Subject: Low profile steering servo for our rental cars

Hello,

We rent out 1/10 scale on-road race cars at indoor and outdoor tracks. Our customers steer into the boards all day, and the steering servo is the part we replace most. We would like a low profile digital steering servo of our own, 3,000 a year. A parked car costs us more than a servo does, so this can be a premium product. Our track mechanics must be able to open it and change a gear with hand tools.

It has to drop into the cars we have. The chassis has the standard servo opening, 41 x 21 mm with a notch for the lead, and fixing holes on 48 x 10 mm. The case may be at most 32 mm high, and 42 mm over the steering arm and its screw. The output needs the standard 25-tooth spline, 5.9 mm across, because we also fit other arms. The steering link sits 20 mm from the output axis. Please keep the mass under 70 g with arm and mounting parts.

The receiver gives 6.0 to 7.4 V, up to 4 A, and normal servo pulses through a three-pole plug with 2.54 mm pitch. At 7.4 V we need 1.3 N m at stall and, without load, 60 degrees in 0.08 s at running speed. It must also hold 16 N at the link for as long as a renter keeps the wheel turned. Travel is 90 degrees each way, and a push from outside must not turn it much further. Free play at the arm should stay under 0.6 degrees, or the cars wander on the straights.

A sprung saver in the linkage gives way at about 60 N. The cars see carpet fluff, dust, wet asphalt and 0 to 40 °C.

Kind regards,
Fleet manager

The designer's answer:

Heights below are in mm above the servo's underside.

**What the track asks of the output**

1. **Load cases.** At stall the arm pushes 1,300 / 20 = 65 N, just above the saver's 60 N, so stall is the worst steady load. The long hold is 16 N x 20 mm = 0.32 N m. Running speed is 60 / 0.08 = 750 degrees/s, or 125 rpm.

**Power in a 20.5 mm wide case**

2. **Motor.** I choose a brushed coreless motor, 17 mm across and 13.5 mm long: 28,600 rpm free at 7.4 V, and 8.2 N mm at stall, where the board limits it to 3.3 A. Its 17.1 mm bore leaves 0.8 mm of wall at the sides and 0.45 mm at the end, where the case steps in for the covers, so a larger can would thin that wall further. A brushless motor would have no brushes to wear, but needs a three-phase bridge and rotor sensing on a board that already shares its room with the position sensor.

3. **Ratio.** 28,600 / 125 allows at most 228 : 1, and gear drag needs some of that. Five meshes give 3.2 x 1.83 x 2.82 x 3.3 x 3.8 = 207.3. A 26,000 rpm winding would need only 3 A at stall, but would turn the output at 752 degrees/s before drag, and so probably miss 750. With 77 % efficiency, an estimate, stall is 8.2 x 207.3 x 0.77 = 1,309 N mm. Three meshes would need 5.9 each. At the output's module of 0.4 that is a 59-tooth wheel, 24 mm across and wider than the case.

**Keeping five meshes low**

4. **Climb once, then walk down.** The motor fills the height from 2.8 to 16.3, under a cap that ends at 20.3. A train that only climbs from there stacks 12.6 mm of wheels and four 0.3 mm gaps on a start at 21.1, and ends at 34.9. The case alone would then break the 32 mm limit. Here wheel 1 drives up to wheel 2, and pinions 2, 3 and 4 point down. Wheels 1 and 3 share a level, wheel 4 runs under them, and the output gear sinks into a pocket at 12.7. The top wheel ends at 25.0 and the case at 28.5.

**Teeth that must survive a stall**

5. **Output mesh.** Its force is 1,300 / (7.6 cos 20°) = 182 N on a 3.5 mm face, or 52 N/mm. Pinion and gear are case-hardened 16MnCr5. Their root and flank stresses have yet to be calculated.

6. **Wheel 4.** It takes 1,300 / 3.8 = 342 N mm, about 360 with friction, so 360 / (4.95 cos 20°) = 77 N. It is hard drawn phosphor bronze, 4.0 mm wide. I estimate 205 MPa at the root against a yield of 550, and 940 MPa on the flank against 980, too close for an estimate to settle. Free-cutting brass has little more than half that yield, and its flanks would give. Wheels 2 and 3 are the same bronze. Wheel 1 is stainless steel, which pairs with the brass motor pinion.

7. **Gear pins.** The gears turn on fixed hardened pins, pressed 3.3 to 5.0 mm into the case. If only the case held pin 4, it could see 182 x 2.2 + 77 x 6.6 = 908 N mm, or about 1,200 MPa at 2 mm diameter. A 1.5 mm pin would see 2,700 MPa. The other three carry less and are 1.5 mm. Seats in the top cover steady all four; how far this lowers the stress is to be worked out.

8. **Free play.** The lapped pinion bores are 0.015 to 0.020 mm over their pins before the wheels are pressed on, closest on pins 3 and 4, which add most to play at the arm. The position sensor, a potentiometer, is driven by the output shaft itself, so gear play does not falsify its reading.

**Holding the arm and ending its travel**

9. **Output bearings.** Two 6 x 10 x 2.5 ball bearings stand 14 mm apart. The arm pulls 7.85 mm above the upper one. At stall the lower bearing sees up to 182 x 10.7 / 14 + 65 x 7.85 / 14 = 175 N, against a static rating of about 200 N. That margin is small, and the maker's rating must confirm it. A 12 mm bearing would run into the sensor's screws, 6.5 mm from the axis.

10. **Shaft and gear.** A 1.5 mm cross pin keys the gear to a 42CrMo4 shaft. Each end takes 1,300 / 7 = 186 N, or 105 MPa in shear. A short press fit removes play.

11. **Stops.** The controller ends travel at 90 degrees. A hardened pin in the gear, 5.9 mm from the axis, meets blocks in the top cover at 95 degrees, with 1,300 / 5.9 = 220 N at stall torque. An arch ties the blocks together. If the arm is set opposite this pin, the upper bearing then sees 220 x 6.7 / 14 + 65 x 21.85 / 14 = 207 N, slightly over its static rating of about 200, so unless the maker rates it higher, the arm must not be set that way.

**A case that holds positions and keeps water out**

12. **Metal in the middle, plastic outside.** Pins, motor and lower bearing need exact, stiff seats, and the motor needs a way out for its heat: 0.83² x 2.1 ohm = 1.4 W in a long hold. The middle case is therefore 6061-T6, milled. A die casting would still need all these seats milled, and 3,000 a year hardly repays its tool. The covers are moulded. The upper one is PBT-GF30, which does not swell in damp air, so its seats stay over the pins.

13. **Seals.** A 0.8 mm silicone cord is squeezed to 0.62 mm in each case joint. Rings seal the output shaft and the screw heads, and a rubber strain relief seals the lead.

14. **Electronics and wires.** One varnished board lies beside the motor, held to its ledges by a foam pad. It limits the motor to 3.3 A, and to 0.83 A after 1 s of stall. Two wires run to the motor. Three run to the sensor in a loop, so the board can be soldered clear of the case.

**Making**

- Middle case: milled, tumbled, anodised.
- Top cover: moulded, then bearing seat, pin seats and pilots milled in one holding, so their spacing matches the case.
- Bottom cover and arm: moulded PA6-GF30. Strain relief: moulded NBR.
- Wheels and brass motor pinion: turned and hobbed. Steel pinions: turned, hobbed, case hardened, bores lapped. The teeth left on each turned-down seat bite into the wheel like a knurl.
- Output gear: turned, milled, hobbed and hardened.
- Control board: four layers, reflow soldered. Pad: die cut foam.
- Output shaft: turned, spline rolled, socket broached, tempered, journals ground.
- Bought: motor, potentiometer, bearings, pins, seals, screws, lock washer, grommets, eyelets and plug.

**Assembly and service**

1. Press the lower bearing and gear pins into the middle case. Glue in the motor and screw in the sensor.
2. Solder lead and sensor wires to the board, lay board and strain relief in, solder the motor wires, and close the bottom.
3. Press each wheel onto its pinion, and the output gear onto its shaft. Slide the output into its bearing, then drop on greased gears 4, 3, 1 and 2.
4. Fit the shaft seal and upper bearing to the top cover, lay the upper case seal, and put the cover on. The shaft centres it, two pilots clock it, then the pins enter.
5. Drive four screws from below, and fit the arm.

To change a gear, remove arm, screws and top cover. Each wheel lifts off with its pinion, and the output lifts out by hand. It must go back with its stop pin toward the lead, or the sensor reads wrong.

**Check against the brief**

- Opening, fixing holes, spline and plug: met. The body is 40.5 x 20.5 mm in 41 x 21, the holes are on 48 x 10, the spline has 25 teeth at 5.9 mm, the plug three poles at 2.54 mm, and the arm a link hole at 20 mm.
- Height: met, 28.5 mm of 32 for the case and 37.1 mm of 42 over the arm screw.
- Mass under 70 g: to be weighed. I estimate 54 to 61 g.
- 1.3 N m: to be tested. 1.31 leaves no reserve if friction is higher.
- 60 degrees in 0.08 s: to be tested. The motor's free speed over the ratio is 28,600 x 6 / 207.3 = 828 degrees/s. The 750 needed takes 25,900 rpm, which leaves 9 % of the motor's speed for gear drag, not yet measured.
- 16 N held: to be tested for force and motor temperature. 0.83 A gives 1,309 x 0.83 / 3.3 = 329 N mm for the 320 needed.
- Travel: met, 90 degrees each way. The stops at 95 are to be tested for strength.
- Free play under 0.6 degrees: to be tested. I estimate 0.4 to 0.5.
- Supply: met, 3.3 A of 4, through a plug rated for 4 A. Response to normal servo pulses is to be tested.
- Life in all-day use: not shown; it needs an endurance test.
- Dust, water and temperature: to be tested.
- Gear change with hand tools: met, except for the motor pinion, which is pressed and bonded onto the shaft of a glued-in motor. Would you accept that a worn one is replaced by swapping the middle case, complete with motor, sensor and board?
- Cost: not costed.

Weak spots: wheel 4's flanks are within 5 % of yielding at stall, so a fuller contact calculation must clear them, or the wheel becomes steel. A hard push onto a stop can overload the upper bearing. The case screws cut their threads in the plastic top cover, and these wear each time it is opened; a trial must show how many openings they last. There is no clutch in the servo, so a blow that bottoms the saver goes into the teeth: that peak must be measured, and the teeth checked against it. The lapped bores are the hardest fits to hold in production. The motor's brushes will wear.

design.py (build123d, millimetres) builds the pieces and their assembly, and ends with product, the parts list, where each made piece names the folder of its shop programs. Its other words: bodies: what moves as one, the first standing still; joins: how the copies of a body hold; joints: a tree, each at 0 in the pose drawn; couples: gears, screws, belts and cables; cables: drawn only; order: each copy with the way it comes from, and how far; show: about six seconds of the product at work; beside: lies by the product; yearly: how many are made in a year; spec: the ratings, loads, sizes and flows of such a product; drives: what moves each axis; tools: tool points with their payload. Part 1 of 2:

FILE: design.py
"""Low profile digital steering servo: coreless motor, five spur meshes (207 : 1), 25-tooth output spline.

The case pieces share one origin: the output axis, at the underside of the servo. +X points to the lead.
"""
import math
from collections import namedtuple

from build123d import *


OPENED = True

# ---- Case ----
CASE_L, CASE_W, CASE_R = 40.5, 20.5, 2.0
LEAD_END = 9.3  # output axis to the end wall
CASE_X = LEAD_END - CASE_L / 2
SCREW_PITCH, SCREW_HOLE = (35.9, 15.8), 2.2
STEP_W, STEP_H = 0.9, 1.2  # the step round each joint face, which takes a seal and a cover's skirt
CASE_LOW, SHELF, CEILING, POCKET_FLOOR, DECK, CAP_TOP = 2.6, 8.4, 9.0, 12.4, 16.0, 20.3  # heights
SEAL_CORD, SEAL_GAP = 0.8, 0.62  # soft, so that the covers don't bow between their screws
LEAD_IN, EDGE_BREAK, SKIRT_LEAD_IN = 0.3, 0.15, 0.2

# ---- Motor, and the raised cap over it ----
MOTOR_X, MOTOR_D, MOTOR_BORE = -21.3, 17.0, 17.1
MOTOR_L, MOTOR_FACE = 13.5, 16.3
NOSE_HOLE, NOSE_D, NOSE_H, NOSE_RINGS = 6.0, 5.96, 2.6, (5.2, 4.0)  # rings: the seam round its bearing, and the bearing's recess
MOTOR_SHAFT, MOTOR_SHAFT_OUT = 1.2, 6.2
MOTOR_RPM, MOTOR_STALL = 28600, 8.2  # free speed at 7.4 V, and mN m at 3.3 A, the board's limit
EFFICIENCY = 0.77  # of five meshes and four pins together, greased (friction 0.09)
TAG_X, TAG_Y, TAG_H = 3.2, 6.5, 1.0  # solder tags
CAP_END, CAP_W, CAP_R = 8.2, 17.9, 9.7
CAP_RELIEF = 2.05  # round the screw holes: these two hollows clock the top cover
END_NOTCH, SIDE_NOTCH = (6.2, 7.5), (6.9, 5.4)  # distance from the motor's axis, width
NOTCH_R, CAP_CORNER = 1.1, 0.5

# ---- Gear train ----
Gear = namedtuple("Gear", "module teeth shift tip")
PRESSURE_ANGLE, BACKLASH = 20, 0.01  # backlash: off each gear's tooth thickness
MOTOR_PINION, WHEEL_1 = Gear(0.3, 10, 0.4, 3.8), Gear(0.3, 32, -0.2, 10.05)
PINION_1, WHEEL_2 = Gear(0.3, 18, 0.95, 6.5), Gear(0.3, 33, 0.35, 10.65)
PINION_2, WHEEL_3 = Gear(0.3, 11, 0.55, 4.2), Gear(0.3, 31, 0.3, 10.05)
PINION_3, WHEEL_4 = Gear(0.3, 10, 0.55, 3.85), Gear(0.3, 33, 0.7, 10.85)
PINION_4, OUTPUT_GEAR = Gear(0.4, 10, 0.55, 5.2), Gear(0.4, 38, 0.1, 15.95)
MESHES = [(MOTOR_PINION, WHEEL_1), (PINION_1, WHEEL_2), (PINION_2, WHEEL_3), (PINION_3, WHEEL_4), (PINION_4, OUTPUT_GEAR)]
RATIO = math.prod(wheel.teeth / pinion.teeth for pinion, wheel in MESHES)
BEARING_TO_4, BEARING_TO_3, BEARING_TO_2 = 195, 81.5, 183  # direction of each pin from the axis that it drives
WHEEL_TURN = {1: 4, 2: 8, 3: 2, 4: 5}  # where a tooth of each wheel points at mid travel


def involute(angle):
    return math.tan(angle) - angle


def centre_distance(pinion, wheel):
    """Of two gears with profile shift."""
    plain, teeth = math.radians(PRESSURE_ANGLE), pinion.teeth + wheel.teeth
    wanted, working = involute(plain) + 2 * math.tan(plain) * (pinion.shift + wheel.shift) / teeth, plain
    for _ in range(20):
        working -= (involute(working) - wanted) / math.tan(working) ** 2
    return pinion.module * teeth / 2 * math.cos(plain) / math.cos(working)


def polar(radius, degrees, start=(0, 0)):
    return start[0] + radius * math.cos(math.radians(degrees)), start[1] + radius * math.sin(math.radians(degrees))


def direction(start, end):
    return math.degrees(math.atan2(end[1] - start[1], end[0] - start[0]))


def apex(a, b, from_a, from_b):
    """The point at these distances from a and b, to the right of the line between them."""
    base = math.dist(a, b)
    return polar(from_a, direction(a, b) - math.degrees(math.acos((from_a**2 + base**2 - from_b**2) / (2 * from_a * base))), a)


OUTPUT_AT, MOTOR_AT = (0, 0), (MOTOR_X, 0)
PIN_AT = {4: polar(centre_distance(PINION_4, OUTPUT_GEAR), BEARING_TO_4)}
PIN_AT[3] = polar(centre_distance(PINION_3, WHEEL_4), BEARING_TO_3, PIN_AT[4])
PIN_AT[2] = polar(centre_distance(PINION_2, WHEEL_3), BEARING_TO_2, PIN_AT[3])
PIN_AT[1] = apex(MOTOR_AT, PIN_AT[2], centre_distance(MOTOR_PINION, WHEEL_1), centre_distance(PINION_1, WHEEL_2))

# A wheel: underside's height, face width, bore, and the ring recess in its face (hub and rim diameters).
Wheel = namedtuple("Wheel", "gear z face bore recess")
WHEELS = {
    1: Wheel(WHEEL_1, 21.1, 1.5, 5.5, None),
    2: Wheel(WHEEL_2, 23.4, 1.6, 3.5, (4.6, 8.4)),
    3: Wheel(WHEEL_3, 21.1, 2.0, 3.5, (4.4, 7.8)),
    4: Wheel(WHEEL_4, 16.8, 4.0, 4.5, (5.7, 8.8)),  # at stall 77 N: 205 MPa at the root and 940 MPa on the flank
}
WHEEL_BRONZE = "phosphor bronze"  # CuSn8 bar, drawn hard: it yields at 550 MPa, and its flanks at 980
RECESS_DEPTH, WHEEL_LEAD_IN, BORE_EDGE = 0.3, 0.2, 0.1
PIN_D = {1: 1.5, 2: 1.5, 3: 1.5, 4: 2.0}
PIN_L, PIN_TOP = {1: 10, 2: 10, 3: 16, 4: 18}, 27.0
PIN_FOOT = {k: PIN_TOP - length for k, length in PIN_L.items()}
PIN_OVER, PIN_SEAT, COVER_SEAT = 0.005, -0.01, 0.02  # over the nominal size: the pin (m6), its press fit in the case, and its seat in the top cover
PIN_PLAY = {1: 0.025, 2: 0.025, 3: 0.02, 4: 0.02}  # over the nominal size: the lapped bores, before the wheel's press fit closes them a little; closest where they add most to the backlash
FOOT_RELIEF = (1.7, 1.25)  # in pinion 3, below the reach of the tool that finishes its bore
SEAT_SINK = {1: 90, 2: 90, 3: 90, 4: 118}  # lead-ins of the press fits; only a drill's point reaches that of pin 4
SPIGOT_PRESS, END_PLAY = 0.025, 0.05

# A pinion: the height of its foot, its steps from there up (diameter, length), and the recess in its top (diameter, depth).
# The step that is pressed into the wheel has its teeth turned down, and bites like a knurl.
Pinion = namedtuple("Pinion", "gear z steps recess", defaults=[(0, 0)])
PINIONS = {
    1: Pinion(PINION_1, CAP_TOP + END_PLAY, [(3.0, 0.75), (WHEELS[1].bore + SPIGOT_PRESS, WHEELS[1].face), (PINION_1.tip, 2.5)], (4.1, 0.6)),
    2: Pinion(PINION_2, CAP_TOP + END_PLAY, [(2.8, 0.55), (PINION_2.tip, 2.5), (WHEELS[2].bore + SPIGOT_PRESS, WHEELS[2].face)]),
    3: Pinion(PINION_3, DECK + END_PLAY, [(2.55, 0.7), (PINION_3.tip, 4.35), (WHEELS[3].bore + SPIGOT_PRESS, WHEELS[3].face)]),
    4: Pinion(PINION_4, POCKET_FLOOR + END_PLAY, [(3.3, 0.2), (PINION_4.tip, 4.15), (WHEELS[4].bore + SPIGOT_PRESS, WHEELS[4].face), (3.2, 2.6)]),
}
MOTOR_PINION_Z, MOTOR_PINION_L = 20.0, 2.8
GEAR_POCKET, PINION_POCKET, WHEEL_4_ROOM = 16.2, 5.8, 11.3

# ---- Output ----
BEARING_BORE, BEARING_OD, BEARING_W = 6, 10, 2.5  # MR106 miniature ball bearing
BEARING_RINGS = (7.2, 8.8)  # outside of the inner ring, bore of the outer ring
LOWER_BEARING, UPPER_BEARING = POCKET_FLOOR - BEARING_W, 23.9
BEARING_FLOAT = 0.2  # over the shaft's collar: the lower bearing locates the shaft, the upper one floats
BEARING_SEAT, UPPER_SEAT, SHOULDER_HOLE = 9.995, 9.97, 8.8  # seat N7 in the case, and a light press fit in the top cover
OUTPUT_Z, OUTPUT_FACE, OUTPUT_HUB, OUTPUT_BORE = 12.7, 3.5, 7.0, 6.0  # lifted by its float, the gear still passes under pinion 3 and wheel 4
JOURNAL, COLLAR_D = 5.995, 6.9  # both journals g5: the output lifts out of its bearings by hand
GEAR_LAND = (6.02, 1.2)  # diameter and length of the gear's press fit: so short that the cross pin is in its slot before it grips
SHAFT_TOP = 32.5
SEAL_LEAD_IN, SEAL_LEAD_ANGLE = 0.6, 20  # the cone that leads the shaft seal onto the upper journal
SPLINE_D, SPLINE_ROOT, SPLINE_TEETH, SPLINE_L = 5.9, 5.4, 25, 3.7  # the standard 25-tooth servo spline: a rolled serration with 90 degree V teeth
SPLINE_LANDS, SPLINE_RELIEF = (0.1, 0.08), (5.3, 0.5)  # flats at tip and root; diameter and width of the groove that the teeth run out in
ARM_THREAD, ARM_THREAD_DEPTH, ARM_DRILL, ARM_DRILL_DEPTH, ARM_SINK = 3, 6, 2.5, 13, 3.8
SMALL_PIN, SMALL_HOLE = 1.5, 1.55
STOP_R, STOP_L, STOP_OUT = 5.9, 6, 2.7
CROSS_L, CROSS_Z, SLOT_L, SLOT_W, SLOT_LEAD_IN = 8, 15.3, 8.9, 1.55, 0.2
SLOT_R, SLOT_DEPTH = 0.6, 1.8  # the slot's ends and floor stay clear of the cross pin, so that the gear seats on the collar
TRAVEL, OVERTRAVEL = 90, 5  # the most that is commanded each way from neutral, and from there to the stops

# ---- Sensor, board and lead ----
POT_W, POT_H, POT_EAR, POT_SCREW_Y, POT_SCREW, POT_SCREW_L = 9.5, 3.0, 1.2, 6.5, 1.6, 4
POT_SHAFT, POT_FLATS, POT_SLIT, POT_TAG_PITCH, POT_TAG_L = 3.0, 2.0, (0.4, 2.4), 1.5, 1.5
SOCKET, SOCKET_DEPTH = (1.96, 2.04), 3.0  # it closes the slit of the sensor's shaft a little: no play, and it pulls off with a few N
SOCKET_DRILL, SOCKET_DRILL_DEPTH, SOCKET_SINK = 2.05, 3.5, 3.5
END_WALL, ROOM_W, LEDGE_W, ROOM_R, BOSS_R = 1.6, 16.4, 17.3, 1.65, 1.9
SHELF_END = -6.9  # up to here the ceiling is lower, under the seat of pin 4
BOARD_T, BOARD_PLAY, BOARD_END, BOARD_MOTOR_GAP = 1.0, 0.15, 6.4, 0.4
LEDGE_DEPTH = 1.15  # the pad holds the board against its ledge, clear of the bottom cover's screw bosses
PAD_SIZE, PAD_X = (12, 12, 2), -2.5
CORE_D, CORE_PITCH, LEAD_Z = 1.15, 1.17, 5.3
BOOT_L, BOOT_ROOT, BOOT_TIP = 3.7, (5.2, 3.0), (4.6, 2.8)
NOTCH_W, NOTCH_TOP, FLANGE_W, FLANGE_T = 4.8, 6.7, 6.6, 0.9
LAND_OVER, LEAD_GRIP = 0.3, 0.15  # what the strain relief is squeezed by: on each side in its notch, and round each core
LEAD_WEB = 0.3  # the slit between the holes for the cores, which grips the ribbon's 0.45 webs
PLUG_X, PLUG_SIZE, PLUG_PITCH = 63, (14, 7.9, 2.6), 2.54  # the three-pole servo plug
LEAD_PAD_X, LEAD_PAD_PITCH = 1.2, 1.5
POT_PAD_X, MOTOR_PAD_X, WIRE_LOOP_Y = -10.3, -12.0, 7.2

# ---- Covers, tabs and arm ----
WALL, SKIN, DRAFT, ROOT_R = 0.8, 1.2, 0.5, 0.3  # side walls, floor and roof
HEAD_ROOM, HEAD_SEAT, CASE_SCREW, CASE_SCREW_L, PILOT = 4.1, 1.7, 2, 20, 1.6
SCREW_SEAL_CORD, SCREW_GLAND = 0.5, (3.2, 0.4)  # under each head
COVER_TOP, CASE_TOP, COVER_EDGE, TURRET_D = 28.0, 28.5, 1.0, 13
GLAND_D, GLAND_H, SHAFT_HOLE, SHAFT_SEAL_CORD = 7.6, 1.2, 6.3, 1.0
BOSS_WALL, THRUST_GAP, PIN_ROOM = 0.9, 0.15, 0.2
SEAT_STOCK, PILOT_PLAY, PILOT_CUTTER = 0.2, 0.02, 1.984  # the top cover's fits are moulded with stock and milled in one holding
STOP_GAP, STOP_BLEND, STOP_CORE, STOP_CORE_AT = 0.3, 2.9, 1.2, (-3.1, 8.4)  # a stop block's gap to wheel 3, its blends, and its cored hole
STOP_FOOT = 16.8  # a stop block's underside
CRADLE_R, CRADLE_DEPTH, CRADLE_H = 0.8, 0.25, 2.4  # the hollow in a stop block that the pin lands in
ARCH_BORE, ARCH_WALL, ARCH_Z = 10.3, 1.8, 21.8  # the arch that ties the stop blocks together: under 100 MPa at stall torque
KEY_X, KEY_Y, KEY_H = (6.6, 7.55), (3.45, 4.45), 1.5  # lugs that let the bottom cover on one way only
MOUNT_PITCH, MOUNT_HOLE, MOUNT_GAP = (48, 10), 4.3, 2.6  # the standard servo mount
TAB_L, TAB_W, TAB_T, TAB_Z, GUSSET = 54, 18.4, 2.5, 18.0, (1.2, 2.5)
GROMMET_D, GROMMET_LIP, EYELET_D, EYELET_BORE, EYELET_RIM = 6.4, 1.0, 3.0, 2.4, (5.0, 0.3)
ARM_HUB, ARM_H, ARM_T, ARM_END, ARM_SOCKET, ARM_HOLES, ARM_HOLE = 9.6, 5.0, 2.6, 6.0, 3.2, (15, 20), 2.5
ARM_GRIP, ARM_LEAD_IN = 0.02, 0.4  # the socket is tight on the spline
LOCK_WASHER = (3.2, 6.0, 0.4)
COVER_X, SMALL_PARTS_X = -48, 46

SCREWS_AT = [(CASE_X + i * SCREW_PITCH[0] / 2, j * SCREW_PITCH[1] / 2) for i in (-1, 1) for j in (-1, 1)]
MOUNTS_AT = [(CASE_X + i * MOUNT_PITCH[0] / 2, j * MOUNT_PITCH[1] / 2) for i in (-1, 1) for j in (-1, 1)]
POT_SCREWS_AT = [(0, -POT_SCREW_Y), (0, POT_SCREW_Y)]
LOW_STEP, TOP_STEP = CASE_LOW + STEP_H, DECK - STEP_H
BOTTOM_RIM, TOP_RIM, ROOF = LOW_STEP - SEAL_GAP, TOP_STEP + SEAL_GAP, COVER_TOP - SKIN
OUTPUT_TOP = OUTPUT_Z + OUTPUT_FACE
BOARD_TOP = CASE_LOW + LEDGE_DEPTH
BOARD_Z = BOARD_TOP - BOARD_T
SHAFT_L = SHAFT_TOP - LOWER_BEARING
ROOM_START, ROOM_END = MOTOR_X + MOTOR_D / 2 - ROOM_R, LEAD_END - END_WALL
PILOT_R = CAP_RELIEF - PILOT_PLAY
UP = (Align.CENTER, Align.CENTER, Align.MIN)
DOWN = (Align.CENTER, Align.CENTER, Align.MAX)


# ---- Outlines ----
def level(z):
    return Plane.XY.offset(z)


def upright(at, degrees=0):
    """The plane for a half section round an upright axis."""
    return Plane((*at, 0), x_dir=(*polar(1, degrees), 0), z_dir=(*polar(1, degrees - 90), 0))


def tooth_outline(gear):
    """Involute teeth, one of them on +X."""
    angle, pitch = math.radians(PRESSURE_ANGLE), gear.module * gear.teeth / 2
    base, root, tip = pitch * math.cos(angle), pitch + (gear.shift - 1.25) * gear.module, gear.tip / 2
    thickness = gear.module * (math.pi / 2 + 2 * gear.shift * math.tan(angle)) - BACKLASH

    def half(radius):
        return math.degrees(thickness / (2 * pitch) + involute(angle) - involute(math.acos(min(base / radius, 1))))

    radii, step = [root + (tip - root) * k / 5 for k in range(6)], 360 / gear.teeth
    with BuildLine() as tooth:
        Spline([polar(r, -half(r)) for r in radii])
        ThreePointArc(polar(tip, -half(tip)), polar(tip, 0), polar(tip, half(tip)))
        Spline([polar(r, half(r)) for r in reversed(radii)])
        ThreePointArc(polar(root, half(root)), polar(root, step / 2), polar(root, step - half(root)))
    return Face(Wire([edge.rotate(Axis.Z, k * step) for k in range(gear.teeth) for edge in tooth.edges()]))


def spline_points(grip=0.0):
    """V teeth with a flat at tip and root, one of them on +X."""
    tip, root, step = SPLINE_D / 2, SPLINE_ROOT / 2, 360 / SPLINE_TEETH
    at_tip, at_root = math.degrees(SPLINE_LANDS[0] / 2 / tip), step / 2 - math.degrees(SPLINE_LANDS[1] / 2 / root)
    tooth = [(root, -at_root), (tip, -at_tip), (tip, at_tip), (root, at_root)]
    return [polar(radius - grip, k * step + angle) for k in range(SPLINE_TEETH) for radius, angle in tooth]


def spline_outline(grip=0.0):
    with BuildSketch() as spline:
        Polygon(*spline_points(grip), align=None)
    return spline.sketch


def case_outline(inset=0.0):
    with BuildSketch() as plan:
        with Locations((CASE_X, 0)):
            RectangleRounded(CASE_L - 2 * inset, CASE_W - 2 * inset, CASE_R - inset)
    return plan.sketch


def corners(plan):
    """The vertices at which the outline kinks."""
    def kinks(vertex):
        ways = [e.tangent_at(t) for e in plan.edges() for t in (0, 1) if (e.position_at(t) - Vector(vertex)).length < 1e-5]
        return ways[0].cross(ways[1]).length > 0.02
    return [v for v in plan.vertices() if kinks(v)]


def cap_outline():
    """The cap over the motor: cut back round two screws and wheel 4, and notched where its wall would be too thin."""
    with BuildSketch() as plan:
        with Locations((MOTOR_X - CAP_END, 0)):
            Rectangle(CAP_END + CAP_R, CAP_W, align=(Align.MIN, Align.CENTER))
        with BuildSketch(mode=Mode.INTERSECT):
            with Locations(MOTOR_AT):
                Circle(CAP_R)
        with Locations(SCREWS_AT[:2]):
            Circle(CAP_RELIEF, mode=Mode.SUBTRACT)
        with Locations((MOTOR_X - END_NOTCH[0], 0)):
            RectangleRounded(CAP_R, END_NOTCH[1], NOTCH_R, align=(Align.MAX, Align.CENTER), mode=Mode.SUBTRACT)
        with Locations([(MOTOR_X, side * (SIDE_NOTCH[0] + CAP_R / 2)) for side in (-1, 1)]):
            RectangleRounded(SIDE_NOTCH[1], CAP_R, NOTCH_R, mode=Mode.SUBTRACT)
        with Locations(PIN_AT[4]):
            Circle(WHEEL_4_ROOM / 2, mode=Mode.SUBTRACT)
        fillet(corners(plan), CAP_CORNER)
    return plan.sketch


def gear_pocket_outline():
    with BuildSketch() as plan:
        Circle(GEAR_POCKET / 2)
        with Locations(PIN_AT[4]):
            Circle(PINION_POCKET / 2)
        fillet(corners(plan), CAP_CORNER)
    return plan.sketch


def room_outline(width, inset=0.0, start=ROOM_START):
    """The room for sensor and board, between the motor and two screw bosses."""
    start, end, side = start + inset, ROOM_END - inset, width / 2 - inset
    boss_x, boss_y = (place - BOSS_R - inset for place in SCREWS_AT[-1])
    half = [(start, side), (boss_x, side), (boss_x, boss_y), (end, boss_y)]
    with BuildSketch() as plan:
        Polygon(*[(x, -y) for x, y in half], *reversed(half), align=None)
        fillet([v for v in plan.vertices() if math.dist((v.X, abs(v.Y)), (boss_x, boss_y)) < 0.01], CAP_CORNER + inset)
        fillet(corners(plan), ROOM_R - inset)
    return plan.sketch


def notch_outline():
    """Across the end wall, for the strain relief."""
    with BuildSketch() as plan:
        with Locations((LEAD_END - END_WALL / 2, 0)):
            RectangleRounded(END_WALL + 2 * ROOM_R + 1, NOTCH_W, ROOM_R)
    return plan.sketch


def slot_outline():
    with BuildSketch() as plan:
        RectangleRounded(SLOT_L, SLOT_W, SLOT_R)
    return plan.sketch


def lead_outline():
    """The hole for the ribbon in the strain relief: it follows the three cores."""
    with BuildSketch() as section:
        with GridLocations(CORE_PITCH, 0, 3, 1):
            Circle((CORE_D - LEAD_GRIP) / 2)
        Rectangle(2 * CORE_PITCH, LEAD_WEB)
    return section.sketch


def pilot_way(at):
    """Where the cutter's centre starts and ends, round the quarter of a screw boss that lies in the cap."""
    return [polar(PILOT_R + PILOT_CUTTER / 2, math.copysign(angle, -at[1]), at) for angle in (0, 45, 90)]


def board_outline():
    room = room_outline(LEDGE_W, BOARD_PLAY)
    with BuildSketch() as plan:
        add(room)
        with Locations((BOARD_END, 0)):
            Rectangle(CASE_W, CASE_W, align=(Align.MIN, Align.CENTER), mode=Mode.SUBTRACT)
        with Locations(MOTOR_AT):
            Circle(MOTOR_D / 2 + BOARD_MOTOR_GAP, mode=Mode.SUBTRACT)
    return plan.sketch


def turned(steps, bore=0.0):
    """The half section of stacked diameters (diameter, length), in the XZ plane."""
    points, z = [(bore / 2, 0)], 0
    for diameter, length in steps:
        points += [(diameter / 2, z), (diameter / 2, z + length)]
        z += length
    with BuildSketch(Plane.XZ) as section:
        with BuildLine():
            Polyline(*points, (bore / 2, z), close=True)
        make_face()
    return section.sketch


def rims(part, z, diameter):
    """The circular edges of that diameter at that height."""
    return [e for e in part.edges().filter_by(GeomType.CIRCLE) if abs(e.radius - diameter / 2) < 0.004 and abs(e.arc_center.Z - z) < 0.004]


def edges_at(part, z):
    return part.edges().filter_by(Plane.XY).filter_by_position(Axis.Z, z - 0.01, z + 0.01)


def drill_point(diameter):
    return diameter / 2 / math.tan(math.radians(59))


def seat_mouth(k):
    return PINIONS[k].z - END_PLAY


def sink_depth(k):
    """Of the point of the cone that leads a pin into the case."""
    return ((PIN_D[k] + PIN_SEAT) / 2 + LEAD_IN) / math.tan(math.radians(SEAT_SINK[k] / 2))


# ---- Case ----
def lead_in(at, z, diameter, size=LEAD_IN):
    """Chamfers the mouth of a bore that is entered from below."""
    with Locations((*at, z)):
        Cone(diameter / 2 + size, diameter / 2 - size, 2 * size, align=UP, mode=Mode.SUBTRACT)


def make_middle_case():
    body, spigot, cap, pocket = case_outline(), case_outline(STEP_W), cap_outline(), gear_pocket_outline()
    room, sensor_room, ledge, notch = room_outline(ROOM_W), room_outline(ROOM_W, start=SHELF_END), room_outline(LEDGE_W), notch_outline()
    with BuildPart() as case:
        extrude(level(LOW_STEP) * body, TOP_STEP - LOW_STEP)
        extrude(level(CASE_LOW) * spigot, DECK - CASE_LOW)
        extrude(level(DECK) * cap, CAP_TOP - DECK)
        chamfer(case.edges().group_by(Axis.Z)[-1], EDGE_BREAK)
        extrude(level(POCKET_FLOOR) * pocket, DECK - POCKET_FLOOR, mode=Mode.SUBTRACT)
        # the rooms for board and sensor, and the notch for the lead
        extrude(level(CASE_LOW) * ledge, LEDGE_DEPTH, mode=Mode.SUBTRACT)
        extrude(notch, NOTCH_TOP, mode=Mode.SUBTRACT)
        extrude(level(CASE_LOW) * room, SHELF - CASE_LOW, mode=Mode.SUBTRACT)
        extrude(level(SHELF) * sensor_room, CEILING - SHELF, mode=Mode.SUBTRACT)
        with BuildSketch(Plane.YZ.offset(ROOM_END)):
            with Locations((0, CASE_LOW)):
                Trapezoid(NOTCH_W + 2 * LEAD_IN, LEAD_IN, 45, align=(Align.CENTER, Align.MIN))
        extrude(amount=END_WALL, mode=Mode.SUBTRACT)
        # motor
        with Locations((*MOTOR_AT, MOTOR_FACE)):
            Cylinder(MOTOR_BORE / 2, MOTOR_FACE, align=DOWN, mode=Mode.SUBTRACT)
            Hole(NOSE_HOLE / 2)
        lead_in(MOTOR_AT, CASE_LOW, MOTOR_BORE)
        lead_in(MOTOR_AT, MOTOR_FACE, NOSE_HOLE)
        # lower bearing and the sensor's pilot
        with Locations((0, 0, POCKET_FLOOR)):
            CounterBoreHole(SHOULDER_HOLE / 2, BEARING_SEAT / 2, BEARING_W)
        chamfer(rims(case, POCKET_FLOOR, BEARING_SEAT) + rims(case, CEILING, SHOULDER_HOLE), LEAD_IN)
        # the gear pins are pressed down to the floors of their seats
        for k, at in PIN_AT.items():
            radius = (PIN_D[k] + PIN_SEAT) / 2
            with Locations((*at, PIN_FOOT[k])):
                Cylinder(radius, PIN_L[k], align=UP, mode=Mode.SUBTRACT)
            with Locations((*at, seat_mouth(k))):
                Cone(0, radius + LEAD_IN, sink_depth(k), align=DOWN, mode=Mode.SUBTRACT)
        with Locations(SCREWS_AT):
            Hole(SCREW_HOLE / 2)
        with Locations(POT_SCREWS_AT):
            Hole(POT_SCREW / 2)  # M1.6
    return case.part


def corner_outline(radius):
    """At each case screw: a round of that radius that runs out to the corner."""
    with BuildSketch() as plan:
        with Locations([(x + math.copysign(radius, x - CASE_X), y + math.copysign(radius, y)) for x, y in SCREWS_AT]):
            RectangleRounded(4 * radius, 4 * radius, radius)
    return plan.sketch


def make_bottom_cover():
    body, hollow, heads = case_outline(), case_outline(WALL), corner_outline(HEAD_ROOM / 2)
    bosses = corner_outline(HEAD_ROOM / 2 + WALL) & case_outline(WALL / 2)
    with BuildPart() as cover:
        extrude(body, BOTTOM_RIM)
        chamfer(cover.edges().group_by(Axis.Z)[0], 2 * LEAD_IN)
        extrude(level(SKIN) * hollow, BOTTOM_RIM, mode=Mode.SUBTRACT)
        fillet(edges_at(cover, SKIN), ROOT_R)
        chamfer(cover.faces().sort_by(Axis.Z)[-1].inner_wires()[0].edges(), SKIRT_LEAD_IN)
        extrude(level(SKIN) * bosses, CASE_LOW - SKIN)
        with Locations((LEAD_END - WALL / 2, 0, SKIN)):
            Box(END_WALL, NOTCH_W, CASE_LOW - SKIN, align=(Align.MAX, Align.CENTER, Align.MIN))  # under the strain relief
        # two lugs rise beside the strain relief; with the cover turned round they strike the motor
        with BuildSketch(level(SKIN)):
            with Locations([(KEY_X[0], side * (KEY_Y[0] + SCREWS_AT[-1][1] - HEAD_ROOM / 2) / 2) for side in (-1, 1)]):
                Rectangle(LEAD_END - WALL / 2 - KEY_X[0], SCREWS_AT[-1][1] - HEAD_ROOM / 2 - KEY_Y[0], align=(Align.MIN, Align.CENTER))
        extrude(amount=CASE_LOW - SKIN)
        with BuildSketch(level(CASE_LOW)):
            with Locations([(sum(KEY_X) / 2, side * sum(KEY_Y) / 2) for side in (-1, 1)]):
                Rectangle(KEY_X[1] - KEY_X[0], KEY_Y[1] - KEY_Y[0])
        extrude(amount=KEY_H, taper=2 * DRAFT)
        chamfer(cover.edges().group_by(Axis.Z)[-1], SKIRT_LEAD_IN)
        extrude(heads, HEAD_SEAT, mode=Mode.SUBTRACT)
        with Locations(SCREWS_AT):
            Hole(SCREW_HOLE / 2)
            Cylinder(SCREW_GLAND[0] / 2, HEAD_SEAT + SCREW_GLAND[1], align=UP, mode=Mode.SUBTRACT)
    return cover.part


def pinion_length(k):
    return sum(length for _, length in PINIONS[k].steps)


def thrust_face(k):
    return PINIONS[k].z + pinion_length(k) - PINIONS[k].recess[1] + THRUST_GAP


def draft_over(height):
    return height * math.tan(math.radians(DRAFT))


def post(at, diameter, low, high, mode=Mode.ADD):
    """A drafted round that is smallest at low (a boss), or at high (a cored hole)."""
    change = draft_over(high - low) * (1 if mode == Mode.ADD else -1)
    with Locations((*at, low)):
        Cone(diameter / 2, diameter / 2 + change, high - low, align=UP, mode=mode)


def roof_boss(at, diameter, low):
    """A drafted boss that hangs from the top cover's roof on a fillet."""
    root = diameter / 2 + draft_over(ROOF - low)
    with BuildPart() as boss:
        with BuildSketch(upright(at)) as section:
            Polygon((0, low), (diameter / 2, low), (root, ROOF), (root + 2 * ROOT_R, ROOF), (0, ROOF + ROOT_R), align=None)
            fillet(section.vertices().sort_by_distance((root, ROOF))[0], ROOT_R)
        revolve(axis=Axis((*at, 0), (0, 0, 1)))
    return boss.part


def cover_seat(k):
    """The height at which a pin enters its seat in the top cover: that of pin 3 lies above wheel 2."""
    return thrust_face(2) + END_PLAY if k == 3 else thrust_face(k)


def end_stops():
    """Two cored blocks, each with a cradle for the stop pin. They blend into the side walls, and into an arch over the pin's track."""
    foot, outer, wall = STOP_FOOT, ARCH_BORE / 2 + ARCH_WALL, (CASE_W - WALL) / 2
    pin_x, pin_y = polar(STOP_R, TRAVEL + OVERTRAVEL)
    face, blend_y = pin_x - CRADLE_R + CRADLE_DEPTH, wall - ROOT_R - STOP_BLEND
    back = [polar(WHEEL_3.tip / 2 + STOP_GAP, angle, PIN_AT[3]) for angle in (60, 30, -3)]  # round wheel 3
    with BuildPart() as stops:
        with BuildSketch(upright(OUTPUT_AT, -TRAVEL - 3 * OVERTRAVEL)):
            Polygon((BEARING_OD / 2, foot + CRADLE_H), (outer, foot + CRADLE_H), (outer + draft_over(ROOF - foot), ROOF), (BEARING_OD / 2, ROOF), align=None)
        revolve(axis=Axis.Z, revolution_arc=2 * (TRAVEL + 3 * OVERTRAVEL))
        with BuildSketch(Plane.XZ):
            with Locations((face - BORE_EDGE, ARCH_Z)):
                RectangleRounded(CASE_W, CASE_W, STOP_BLEND, align=(Align.MIN, Align.MAX))
        extrude(amount=CASE_W, both=True, mode=Mode.SUBTRACT)
        with BuildSketch(level(foot)):
            with BuildLine():
                Polyline(back[-1], (face, back[-1][1]), (face, blend_y))
                RadiusArc((face, blend_y), (face + STOP_BLEND, wall - ROOT_R), STOP_BLEND)
                Polyline((face + STOP_BLEND, wall - ROOT_R), (face + STOP_BLEND, wall), (back[0][0] - SKIN, wall), back[0])
                ThreePointArc(*back)
            make_face()
        mirror(extrude(amount=ROOF - foot, dir=(0, 0, 1), taper=-DRAFT), Plane.XZ)
        for side in (-1, 1):
            post((pin_x, side * pin_y), 2 * CRADLE_R, foot, foot + CRADLE_H, Mode.SUBTRACT)
            post((STOP_CORE_AT[0], side * STOP_CORE_AT[1]), STOP_CORE, foot, ROOF, Mode.SUBTRACT)
    return stops.part


def top_cover_moulding():
    body, hollow, inside = case_outline(), case_outline(WALL), case_outline(WALL / 2)
    bearing_top, foot, stops = UPPER_BEARING + BEARING_W, STOP_FOOT, end_stops()
    moulded_seat, funnel = UPPER_SEAT - 2 * SEAT_STOCK, ARCH_BORE / 2 - draft_over(UPPER_BEARING - foot)
    gland = turned([(SHOULDER_HOLE, THRUST_GAP), (GLAND_D, GLAND_H), (SHAFT_HOLE, CASE_TOP - bearing_top)])
    with BuildPart() as cover:
        # shell
        extrude(level(TOP_RIM) * body, TAB_Z - TOP_RIM)
        extrude(level(TAB_Z) * body, COVER_TOP - TAB_Z, taper=DRAFT)
        fillet(cover.edges().group_by(Axis.Z)[-1], COVER_EDGE)
        with Locations((0, 0, COVER_TOP)):
            Cone(TURRET_D / 2, TURRET_D / 2 - COVER_EDGE, CASE_TOP - COVER_TOP, align=UP)
        # mounting tabs, with open holes and a gusset each
        with BuildSketch(level(TAB_Z)) as tabs:
            with Locations((CASE_X, 0)):
                RectangleRounded(TAB_L, TAB_W, CASE_R)
            with Locations(MOUNTS_AT):
                Circle(MOUNT_HOLE / 2, mode=Mode.SUBTRACT)
            with Locations([(x + math.copysign(MOUNT_HOLE / 2, x), y) for x, y in MOUNTS_AT]):
                Rectangle(MOUNT_HOLE, MOUNT_GAP, mode=Mode.SUBTRACT)
        extrude(tabs.sketch, TAB_T)
        with BuildSketch(Plane.XZ) as gusset:
            with Locations((CASE_X, TAB_Z + TAB_T)):
                Trapezoid(TAB_L - 2 * SKIN, GUSSET[1], math.degrees(math.atan2(GUSSET[1], (TAB_L - CASE_L) / 2 - SKIN + WALL / 2)), align=(Align.CENTER, Align.MIN))
        extrude(gusset.sketch, GUSSET[0] / 2, both=True)
        extrude(level(TOP_RIM) * hollow, TAB_Z - TOP_RIM, mode=Mode.SUBTRACT)
        extrude(level(TAB_Z) * hollow, ROOF - TAB_Z, taper=DRAFT, mode=Mode.SUBTRACT)
        fillet(edges_at(cover, ROOF), 2 * ROOT_R)
        chamfer(cover.faces().sort_by(Axis.Z)[0].inner_wires()[0].edges(), SKIRT_LEAD_IN)
        # screw bosses, which land on the deck; the two at the motor's end are the pilots that clock the cover on the cap
        radius, cone = PILOT_R + SEAT_STOCK, SEAT_STOCK + LEAD_IN
        with BuildPart():
            for at in SCREWS_AT[:2]:
                with BuildSketch(upright(at)):
                    Polygon((0, DECK), (radius - cone, DECK), (radius, DECK + cone), (radius + draft_over(ROOF - DECK), ROOF), (0, ROOF), align=None)
                revolve(axis=Axis((*at, 0), (0, 0, 1)))
            extrude(inside, ROOF, mode=Mode.INTERSECT)
        for at in SCREWS_AT[2:]:
            post(at, 2 * BOSS_R, DECK, ROOF)
        for at in SCREWS_AT:
            post(at, PILOT + draft_over(ROOF - DECK), DECK, ROOF - WALL / 2, Mode.SUBTRACT)
        # the upper bearing's boss, with the stops that hang from it
        add(roof_boss(OUTPUT_AT, BEARING_OD + 2 * SKIN, UPPER_BEARING))
        lead_in(OUTPUT_AT, UPPER_BEARING, UPPER_SEAT)
        add(stops)
        # the way in for the bearing, its seat and the seal's gland
        with BuildSketch(Plane.XZ) as way_in:
            Polygon((0, foot), (ARCH_BORE / 2, foot), (funnel, UPPER_BEARING), (moulded_seat / 2, UPPER_BEARING + funnel - moulded_seat / 2),
                    (moulded_seat / 2, bearing_top), (0, bearing_top), align=None)
        revolve(way_in.sketch, Axis.Z, mode=Mode.SUBTRACT)
        revolve(Pos(Z=bearing_top) * gland, Axis.Z, mode=Mode.SUBTRACT)
        # pin bosses; under that of pin 3 a half ring passes wheel 2 and keeps gear 3 down
        for k, at in PIN_AT.items():
            add(roof_boss(at, PIN_D[4 if k == 3 else k] + 2 * BOSS_WALL, thrust_face(k)))
        with Locations((*PIN_AT[3], cover_seat(3))):
            Box(CASE_R, 3 * CASE_R, 2 * CASE_R, align=(Align.MAX, Align.CENTER, Align.MAX), mode=Mode.SUBTRACT)
            Cylinder((PIN_D[3] + COVER_SEAT) / 2 + LEAD_IN, 2 * CASE_R, align=DOWN, mode=Mode.SUBTRACT)
        for k, at in PIN_AT.items():
            post(at, PIN_D[k] - 2 * SEAT_STOCK, cover_seat(k), PIN_TOP + PIN_ROOM, Mode.SUBTRACT)
            lead_in(at, cover_seat(k), PIN_D[k] + COVER_SEAT)
    return cover.part


def make_top_cover():
    """The moulding, with the bearing seat, four pin seats and two pilots cut to the same places as in the case."""
    moulding = top_cover_moulding()
    with BuildPart() as cover:
        add(moulding)
        with Locations((0, 0, UPPER_BEARING)):
            Cylinder(UPPER_SEAT / 2, BEARING_W, align=UP, mode=Mode.SUBTRACT)
        for k, at in PIN_AT.items():
            with Locations((*at, PIN_TOP + PIN_ROOM)):
                Cylinder((PIN_D[k] + COVER_SEAT) / 2, PIN_L[k], align=DOWN, mode=Mode.SUBTRACT)
        for at in SCREWS_AT[:2]:
            with BuildSketch(level(DECK)):
                with BuildLine(mode=Mode.PRIVATE) as way:
                    ThreePointArc(*pilot_way(at))
                SlotArc(way.edge(), PILOT_CUTTER)
            extrude(amount=CAP_TOP + LEAD_IN - DECK, mode=Mode.SUBTRACT)
    return cover.part


def make_case_seal():
    """An O-ring, as it lies stretched round the spigot."""
    path = case_outline(STEP_W - SEAL_CORD / 2).wire()
    with BuildPart() as seal:
        with BuildSketch(Plane(path @ 0, z_dir=path % 0)):
            Circle(SEAL_CORD / 2)
        sweep(path=path)
    return seal.part


def make_strain_relief():
    """Origin: on the lead's centre line, in the outer face of the end wall."""
    low, top, hole = CASE_LOW - LEAD_Z, NOTCH_TOP - LEAD_Z, lead_outline()
    with BuildPart() as relief:
        for x, size in ((0, BOOT_ROOT), (BOOT_L, BOOT_TIP)):
            with BuildSketch(Plane.YZ.offset(x)):
                RectangleRounded(*size, 0.5)
        loft()
        chamfer(relief.edges().group_by(Axis.X)[-1], LEAD_IN)
        with Locations((0, 0, top)):
            Box(END_WALL, NOTCH_W, NOTCH_TOP - LOW_STEP, align=(Align.MAX, Align.CENTER, Align.MAX))  # neck
        with BuildSketch(Plane.YZ.offset(-END_WALL)) as land:  # sealing land
            with Locations((0, (low + top) / 2)):
                Rectangle(NOTCH_W + 2 * LAND_OVER, top - low + 2 * LAND_OVER)
            chamfer(land.vertices().group_by(Axis.Y)[-1], LAND_OVER)
        extrude(amount=END_WALL - STEP_W)
        with Locations((-END_WALL, 0, low)):
            Box(FLANGE_T, FLANGE_W, top - low + WALL, align=(Align.MAX, Align.CENTER, Align.MIN))  # inner flange
        extrude(Plane.YZ * hole, 2 * BOOT_L, both=True, mode=Mode.SUBTRACT)
    return relief.part


# ---- Gears ----
def make_motor_pinion():
    teeth = tooth_outline(MOTOR_PINION)
    with BuildPart() as pinion:
        extrude(teeth, MOTOR_PINION_L)
        Hole(MOTOR_SHAFT / 2)
        chamfer(rims(pinion, 0, MOTOR_SHAFT), BORE_EDGE)
    return pinion.part


def make_wheel(k):
    wheel = WHEELS[k]
    teeth = tooth_outline(wheel.gear)
    with BuildPart() as part:
        extrude(teeth, wheel.face)
        Hole(wheel.bore / 2)
        chamfer(rims(part, 0 if wheel.recess else wheel.face, wheel.bore), WHEEL_LEAD_IN)
        if wheel.recess:
            hub, rim = wheel.recess
            with BuildSketch(Plane.XZ):
                with Locations(((hub + rim) / 4, wheel.face)):
                    Trapezoid((rim - hub) / 2, RECESS_DEPTH, 45, rotation=180, align=(Align.CENTER, Align.MIN))
            revolve(axis=Axis.Z, mode=Mode.SUBTRACT)
    return part.part


def make_pinion(k):
    gear, _, steps, (recess, depth) = PINIONS[k]
    bore, length = PIN_D[k] + PIN_PLAY[k], pinion_length(k)
    blank, teeth = turned(steps, bore), tooth_outline(gear._replace(tip=gear.tip + 0.02))
    with BuildPart() as part:
        revolve(blank, Axis.Z)
        if recess:
            with Locations((0, 0, length)):
                Hole(recess / 2, depth)
        chamfer(rims(part, length - depth, bore), BORE_EDGE)
        chamfer(rims(part, 0, bore), LEAD_IN)
        if k == 3:
            relief, deep = FOOT_RELIEF
            Cylinder(relief / 2, deep, align=UP, mode=Mode.SUBTRACT)
            with Locations((0, 0, deep)):
                Cone(relief / 2, 0, drill_point(relief), align=UP, mode=Mode.SUBTRACT)
        extrude(teeth, length, mode=Mode.INTERSECT)
    return part.part


def make_wheel_1():
    return make_wheel(1)


def make_wheel_2():
    return make_wheel(2)


def make_wheel_3():
    return make_wheel(3)


def make_wheel_4():
    return make_wheel(4)


def make_pinion_1():
    return make_pinion(1)


def make_pinion_2():
    return make_pinion(2)


def make_pinion_3():
    return make_pinion(3)


def make_pinion_4():
    return make_pinion(4)


def make_output_gear():
    teeth, slot = tooth_outline(OUTPUT_GEAR), slot_outline()
    with BuildPart() as gear:
        extrude(teeth, OUTPUT_FACE)
        Cylinder(OUTPUT_HUB / 2, OUTPUT_Z - POCKET_FLOOR, align=DOWN)  # bears on the lower bearing's inner ring
        Hole(OUTPUT_BORE / 2)
        with Locations((STOP_R, 0)):
            Hole(SMALL_HOLE / 2)
        chamfer(rims(gear, OUTPUT_FACE, OUTPUT_BORE) + rims(gear, OUTPUT_FACE, SMALL_HOLE), BORE_EDGE)
        extrude(level(OUTPUT_FACE - SLOT_DEPTH) * slot, SLOT_DEPTH, mode=Mode.SUBTRACT)
        extrude(level(OUTPUT_FACE - SLOT_LEAD_IN) * slot, SLOT_LEAD_IN, taper=-45, mode=Mode.SUBTRACT)
    return gear.part


def shaft_steps():
    """Lower journal, the gear's land, collar, upper journal and the spline's relief."""
    collar_top = UPPER_BEARING - BEARING_FLOAT
    return [(JOURNAL, OUTPUT_TOP - GEAR_LAND[1] - LOWER_BEARING), GEAR_LAND, (COLLAR_D, collar_top - OUTPUT_TOP),
            (JOURNAL, SHAFT_TOP - SPLINE_L - SPLINE_RELIEF[1] - collar_top), SPLINE_RELIEF]


def make_output_shaft():
    blank, teeth, spline_foot = turned([*shaft_steps(), (SPLINE_D, SPLINE_L)]), spline_outline(), SHAFT_L - SPLINE_L
    with BuildPart() as shaft:
        revolve(blank, Axis.Z)
        chamfer(rims(shaft, 0, JOURNAL) + rims(shaft, SHAFT_L, SPLINE_D), LEAD_IN)
        upper_journal = shaft.faces().filter_by(GeomType.CYLINDER).sort_by_distance((JOURNAL / 2, 0, UPPER_BEARING + BEARING_W - LOWER_BEARING))[0]
        chamfer(rims(shaft, spline_foot - SPLINE_RELIEF[1], JOURNAL), SEAL_LEAD_IN, angle=SEAL_LEAD_ANGLE, reference=upper_journal)
        with BuildSketch(level(spline_foot)):
            Circle(COLLAR_D / 2)
            add(teeth, mode=Mode.SUBTRACT)
        extrude(amount=SPLINE_L, mode=Mode.SUBTRACT)
        with Locations((0, 0, SHAFT_L)):
            CounterSinkHole(ARM_THREAD / 2, ARM_SINK / 2, ARM_THREAD_DEPTH, 90)  # M3
            Hole(ARM_DRILL / 2, ARM_DRILL_DEPTH)
        with BuildSketch():
            Rectangle(*SOCKET)  # for the sensor's shaft
        extrude(amount=SOCKET_DEPTH, mode=Mode.SUBTRACT)
        Cylinder(SOCKET_DRILL / 2, SOCKET_DRILL_DEPTH, align=UP, mode=Mode.SUBTRACT)
        Cone(SOCKET_SINK / 2, 0, SOCKET_SINK / 2, align=UP, mode=Mode.SUBTRACT)
        with Locations(Plane.YZ * Pos(0, CROSS_Z - LOWER_BEARING)):
            Hole(SMALL_PIN / 2)
    return shaft.part


def make_arm():
    socket = spline_outline(ARM_GRIP)
    with BuildPart() as arm:
        Cylinder(ARM_HUB / 2, ARM_H, align=UP)
        with BuildSketch(level(ARM_H - ARM_T)):
            Circle(ARM_HUB / 2 - 1)
            with Locations((ARM_HOLES[-1], 0)):
                Circle(ARM_END / 2)
            make_hull()
        extrude(amount=ARM_T)
        extrude(socket, ARM_SOCKET, mode=Mode.SUBTRACT)
        lead_in(OUTPUT_AT, 0, SPLINE_ROOT + ARM_LEAD_IN, ARM_LEAD_IN)
        Hole(ARM_THREAD / 2 + 0.1)
        with Locations([(x, 0) for x in ARM_HOLES]):
            Hole(ARM_HOLE / 2)
    return arm.part


# ---- Electrics ----
def make_control_board():
    outline = board_outline()
    with BuildPart() as board:
        extrude(outline, BOARD_T)
    return board.part


def make_insulating_pad():
    with BuildPart() as pad:
        with BuildSketch():
            RectangleRounded(*PAD_SIZE[:2], CASE_R)
        extrude(amount=PAD_SIZE[2])
    return pad.part


# ---- Bought pieces ----
def make_motor():
    """Origin: the middle of the front face."""
    with BuildPart() as can:
        Cylinder(MOTOR_D / 2, MOTOR_L, align=DOWN)
        Cylinder(NOSE_D / 2, NOSE_H, align=UP)
        fillet(rims(can, 0, MOTOR_D), 0.6)
        fillet(rims(can, NOSE_H, NOSE_D), 0.25)
        chamfer(rims(can, -MOTOR_L, MOTOR_D), 0.2)
        with Locations((0, 0, NOSE_H)):
            CounterBoreHole(MOTOR_SHAFT / 2 + 0.02, NOSE_RINGS[1] / 2, 0.2, MOTOR_L + NOSE_H - 1)
        with BuildSketch(level(NOSE_H)):
            Circle(NOSE_RINGS[0] / 2 + 0.07)
            Circle(NOSE_RINGS[0] / 2 - 0.07, mode=Mode.SUBTRACT)
        extrude(amount=-0.2, mode=Mode.SUBTRACT)
        with Locations([(TAG_X, side * TAG_Y, -MOTOR_L) for side in (-1, 1)]):
            Box(0.3, 1.4, TAG_H, align=DOWN)
    return can.part


def make_motor_shaft():
    with BuildPart() as shaft:
        with Locations((0, 0, MOTOR_SHAFT_OUT)):
            Cylinder((MOTOR_SHAFT + 0.01) / 2, MOTOR_SHAFT_OUT + MOTOR_L - 1.1, align=DOWN)
        chamfer(shaft.edges().group_by(Axis.Z)[-1], 0.15)
    return shaft.part


def make_potentiometer():
    """Origin: the middle of the mounting face."""
    with BuildPart() as pot:
        with BuildSketch():
            RectangleRounded(POT_W, POT_W, 1)
        extrude(amount=-POT_H)
        with BuildSketch():
            SlotCenterToCenter(2 * POT_SCREW_Y, 2 * POT_SCREW, rotation=90)
            with Locations(POT_SCREWS_AT):
                Circle(POT_SCREW / 2 + 0.1, mode=Mode.SUBTRACT)
        extrude(amount=-POT_EAR)
        Cylinder(SHOULDER_HOLE / 2 - 0.05, 0.5, align=UP)
        with Locations((0, 0, 0.5)):
            Hole(POT_SHAFT / 2 + 0.02, POT_H - 0.3)
        with Locations([(-POT_W / 2, k * POT_TAG_PITCH, -POT_H + 0.5) for k in (-1, 0, 1)]):
            Box(POT_TAG_L, 0.8, 0.3, align=(Align.MAX, Align.CENTER, Align.CENTER))
    return pot.part


def make_potentiometer_shaft():
    shoulder = LOWER_BEARING - CEILING - 0.2
    with BuildPart() as shaft:
        with Locations((0, 0, shoulder)):
            Cylinder(POT_SHAFT / 2, shoulder + POT_H - 0.85, align=DOWN)
            Box(POT_FLATS, POT_FLATS, SOCKET_DEPTH - 0.2, align=UP)
        chamfer(shaft.edges().group_by(Axis.Z)[-1], LEAD_IN)
        with Locations((0, 0, shoulder + SOCKET_DEPTH - 0.2)):
            Box(POT_SLIT[0], POT_SHAFT, POT_SLIT[1], align=DOWN, mode=Mode.SUBTRACT)
    return shaft.part


def make_ring(bore, outside, width):
    with BuildPart() as ring:
        Cylinder(outside / 2, width, align=UP)
        Hole(bore / 2)
        chamfer(ring.edges().filter_by(GeomType.CIRCLE), 0.1)
    return ring.part


def make_bearing_inner():
    return make_ring(BEARING_BORE, BEARING_RINGS[0], BEARING_W)


def make_bearing_outer():
    with BuildPart() as ring:
        Cylinder(BEARING_OD / 2, BEARING_W, align=UP)
        chamfer(ring.edges().filter_by(GeomType.CIRCLE), 0.1)
        Hole(BEARING_RINGS[0] / 2 + 0.03)
        with Locations((0, 0, 0), (0, 0, BEARING_W)):
            Cylinder(BEARING_RINGS[1] / 2, 0.4, mode=Mode.SUBTRACT)
    return ring.part


def make_pin(diameter, length):
    with BuildPart() as pin:
        Cylinder((diameter + PIN_OVER) / 2, length, align=UP)
        chamfer(pin.edges().filter_by(GeomType.CIRCLE), diameter / 8)
    return pin.part


def make_screw(diameter, length, head, height):
    """Pan head, cross recess."""
    with BuildPart() as screw:
        Cylinder(head / 2, height, align=UP)
        fillet(screw.edges().group_by(Axis.Z)[-1], height / 2)
        Cylinder(diameter / 2, length, align=DOWN)
        chamfer(screw.edges().group_by(Axis.Z)[0], diameter / 8)
        with BuildSketch(level(height)):
            Rectangle(head / 2, diameter / 5)
            Rectangle(diameter / 5, head / 2)
        extrude(amount=-height * 0.6, mode=Mode.SUBTRACT)
    return screw.part


def make_o_ring(bore, cord):
    with BuildPart() as seal:
        Torus((bore + cord) / 2, cord / 2)
    return seal.part


def make_grommet():
    section = turned([(GROMMET_D, GROMMET_LIP), (MOUNT_HOLE, TAB_T), (GROMMET_D, GROMMET_LIP)], EYELET_D)
    with BuildPart() as grommet:
        revolve(section, Axis.Z)
        fillet(grommet.edges().filter_by(GeomType.CIRCLE).group_by(SortBy.RADIUS)[-1], 0.3)
    return grommet.part


def make_eyelet():
    section = turned([EYELET_RIM, (EYELET_D + 0.05, TAB_T + 2 * GROMMET_LIP - 0.3)], EYELET_BORE)
    with BuildPart() as eyelet:
        revolve(section, Axis.Z)
    return eyelet.part


def make_plug():
    length, width, height = PLUG_SIZE
    with BuildPart() as plug:
        Box(length, width, height, align=(Align.MIN, Align.CENTER, Align.MIN))
        chamfer(plug.edges().filter_by(Axis.X).group_by(Axis.Z)[-1], 0.5)  # keys it in the receiver
        for k in (-1, 0, 1):
            with Locations((length, k * PLUG_PITCH, height / 2)):
                Box(length, 0.9, 0.9, mode=Mode.SUBTRACT)
            with Locations((length * 0.4, k * PLUG_PITCH, height)):
                Box(3, 1.4, 0.8, mode=Mode.SUBTRACT)  # the contact's latch window
    return plug.part


# ---- Places ----
def meshed(pinion, pinion_at, wheel, wheel_at, wheel_turn):
    """The turn at which a pinion's teeth lie in the gaps of its wheel."""
    line = direction(wheel_at, pinion_at)
    return line + 180 + 180 / pinion.teeth - (wheel_turn - line) * wheel.teeth / pinion.teeth


def wheel_place(k):
    return Location((*PIN_AT[k], WHEELS[k].z), WHEEL_TURN[k])


def pinion_place(k):
    driven = (WHEELS[k + 1].gear, PIN_AT[k + 1], WHEEL_TURN[k + 1]) if k < 4 else (OUTPUT_GEAR, OUTPUT_AT, 0)
    return Location((*PIN_AT[k], PINIONS[k].z), meshed(PINIONS[k].gear, PIN_AT[k], *driven))

def pin_place(k):
    return Location((*PIN_AT[k], PIN_FOOT[k]))


def lying(y, diameter, length, head):
    """A screw on its side, on the rim of its head and its tip."""
    slope = math.atan2((head - diameter) / 2, length - diameter / 8)
    return Location((SMALL_PARTS_X + length, y, head / 2 * math.cos(slope)), (0, 90 - math.degrees(slope), 0))


CASE_SCREW_SIZE, ARM_SCREW_SIZE = (CASE_SCREW, CASE_SCREW_L, 3.8, 1.66), (ARM_THREAD, 6, 5.6, 2.4)
if OPENED:
    COVER_PLACE = Location((COVER_X, -CASE_X, -TOP_RIM), 90)
    CASE_SCREW_PLACES = [lying(10 + 5 * k, *CASE_SCREW_SIZE[:3]) for k in range(4)]
    ARM_PLACE = Location((SMALL_PARTS_X + ARM_HUB / 2, -14, ARM_H), (180, 0, 0))
    WASHER_PLACE = Location((SMALL_PARTS_X + 2 * ARM_HUB, -24, 0))
    ARM_SCREW_PLACE = lying(-24, *ARM_SCREW_SIZE[:3])
else:
    COVER_PLACE = Location()
    CASE_SCREW_PLACES = [Location((*at, HEAD_SEAT), (180, 0, 0)) for at in SCREWS_AT]
    ARM_PLACE = Location((0, 0, SHAFT_TOP - ARM_SOCKET))
    WASHER_PLACE = ARM_PLACE * Location((0, 0, ARM_H))
    ARM_SCREW_PLACE = WASHER_PLACE * Location((0, 0, LOCK_WASHER[2]))

if __name__ == "__main__":
    short_pin, case_seal, inner, outer = make_pin(PIN_D[1], PIN_L[1]), make_case_seal(), make_bearing_inner(), make_bearing_outer()
    case_screw, pot_screw = make_screw(*CASE_SCREW_SIZE), make_screw(POT_SCREW, POT_SCREW_L, 3.2, 1.3)
    grommet, eyelet, screw_seal = make_grommet(), make_eyelet(), make_o_ring(CASE_SCREW, SCREW_SEAL_CORD)
    assembly = Compound(children=[
        Location() * make_middle_case(),  # Middle case-1
        Location() * make_bottom_cover(),  # Bottom cover-1
        Location((0, 0, LOW_STEP - SEAL_GAP / 2)) * case_seal,  # Case seal-1
        Location((0, 0, TOP_STEP + SEAL_GAP / 2)) * case_seal,  # Case seal-2
        Location((*MOTOR_AT, MOTOR_FACE)) * make_motor(),  # Motor-1
        Location((*MOTOR_AT, MOTOR_FACE)) * make_motor_shaft(),  # Motor shaft-1
        Location((*MOTOR_AT, MOTOR_PINION_Z), meshed(MOTOR_PINION, MOTOR_AT, WHEEL_1, PIN_AT[1], WHEEL_TURN[1])) * make_motor_pinion(),  # Motor pinion-1
        pin_place(1) * short_pin,  # Short pin-1
        pin_place(2) * short_pin,  # Short pin-2
        pin_place(3) * make_pin(PIN_D[3], PIN_L[3]),  # Long pin-1
        pin_place(4) * make_pin(PIN_D[4], PIN_L[4]),  # Thick pin-1
        wheel_place(1) * make_wheel_1(),  # Wheel 1-1
        pinion_place(1) * make_pinion_1(),  # Pinion 1-1
        wheel_place(2) * make_wheel_2(),  # Wheel 2-1
        pinion_place(2) * make_pinion_2(),  # Pinion 2-1
        wheel_place(3) * make_wheel_3(),  # Wheel 3-1
        pinion_place(3) * make_pinion_3(),  # Pinion 3-1
        wheel_place(4) * make_wheel_4(),  # Wheel 4-1
        pinion_place(4) * make_pinion_4(),  # Pinion 4-1
        Location((0, 0, OUTPUT_Z)) * make_output_gear(),  # Output gear-1
        Location((0, 0, LOWER_BEARING)) * make_output_shaft(),  # Output shaft-1
        Location((-CROSS_L / 2, 0, CROSS_Z), (0, 90, 0)) * make_pin(SMALL_PIN, CROSS_L),  # Cross pin-1
        Location((STOP_R, 0, OUTPUT_TOP + STOP_OUT - STOP_L)) * make_pin(SMALL_PIN, STOP_L),  # Stop pin-1
        Location((0, 0, LOWER_BEARING)) * outer,  # Bearing outer ring-1
        Location((0, 0, LOWER_BEARING)) * inner,  # Bearing inner ring-1
        Location((0, 0, CEILING)) * make_potentiometer(),  # Potentiometer-1
        Location((0, 0, CEILING)) * make_potentiometer_shaft(),  # Potentiometer shaft-1
        *[Location((*at, CEILING - POT_EAR), (180, 0, 0)) * pot_screw for at in POT_SCREWS_AT],  # Sensor screw
        Location((0, 0, BOARD_Z)) * make_control_board(),  # Control board-1
        Location((PAD_X, 0, SKIN)) * make_insulating_pad(),  # Insulating pad-1
        Location((LEAD_END, 0, LEAD_Z)) * make_strain_relief(),  # Strain relief-1
        Location((PLUG_X, 0, 0)) * make_plug(),  # Plug-1
        COVER_PLACE * make_top_cover(),  # Top cover-1
        COVER_PLACE * Location((0, 0, UPPER_BEARING)) * outer,  # Bearing outer ring-2
        COVER_PLACE * Location((0, 0, UPPER_BEARING)) * inner,  # Bearing inner ring-2
        COVER_PLACE * Location((0, 0, UPPER_BEARING + BEARING_W + THRUST_GAP + GLAND_H / 2)) * make_o_ring(BEARING_BORE, SHAFT_SEAL_CORD),  # Shaft seal-1
        *[COVER_PLACE * Location((*at, TAB_Z - GROMMET_LIP)) * grommet for at in MOUNTS_AT],  # Grommet
        *[COVER_PLACE * Location((*at, TAB_Z - GROMMET_LIP - EYELET_RIM[1])) * eyelet for at in MOUNTS_AT],  # Eyelet
        *[place * case_screw for place in CASE_SCREW_PLACES],  # Case screw
        *[place * Location((0, 0, -SCREW_GLAND[1] / 2)) * screw_seal for place in CASE_SCREW_PLACES],  # Screw seal
        ARM_PLACE * make_arm(),  # Arm-1
        WASHER_PLACE * make_ring(*LOCK_WASHER),  # Lock washer-1
        ARM_SCREW_PLACE * make_screw(*ARM_SCREW_SIZE),  # Arm screw-1
    ])


def made(folder, material, finish, **more):
    return {"folder": folder, "material": material, "finish": finish, **more}


def bought(name, material, finish, grams, **more):
    return {"bought": name, "material": material, "finish": finish, "grams": grams, **more}


def dowel(diameter, length):
    return bought(f"hardened dowel pin {diameter:g} m6 x {length}, steel, ISO 8734", "hardened steel, 60 HRC", "ground steel", round(diameter**2 * length * 0.0062, 2))


def copies(name, count):
    return [f"{name}-{k + 1}" for k in range(count)]


def hinge(name, at, z, **more):
    return {"name": name, "type": "hinge", "on": "case", "moves": name, "at": [*at, z], "axis": [0, 0, 1], **more}


def put(names, way=None, travel=25):
    return {"put": names.split(", ") if isinstance(names, str) else names, **({"from": way, "travel": travel} if way else {})}


def along(place, way):
    """A direction of a placed piece, in the product's frame."""
    return [round(v, 4) for v in (place * Location(way)).position - place.position]


def cable(diameter, finish, *points):
    return {"d": diameter, "finish": finish, "through": [["case", list(at), list(way)] for at, way in points]}


ABOVE, BELOW, OUTWARD, INWARD = [0, 0, 1], [0, 0, -1], (1, 0, 0), (-1, 0, 0)
MOTOR_NAME = f"coreless DC motor {MOTOR_D:g} x {MOTOR_L}, shaft {MOTOR_SHAFT}, 7.4 V, {MOTOR_RPM} rpm, 2.1 ohm, {MOTOR_STALL} mN m at 3.3 A"
STALL_TORQUE, FREE_SPEED = round(MOTOR_STALL / 1000 * RATIO * EFFICIENCY, 1), round(MOTOR_RPM * 6 / RATIO, -1)
POT_NAME = "servo potentiometer 9.5 mm, 5k linear, conductive plastic, 220 degrees, split shaft"
GREASE = "synthetic lithium grease with MoS2, NLGI 1"  # 0.1 g in all: on every pin, bore, tooth and bearing, and on the shaft seal
BEARING_NAME = "miniature ball bearing MR106, 6 x 10 x 2.5, open, greased"
CASE_STEEL = "case-hardening steel 16MnCr5"
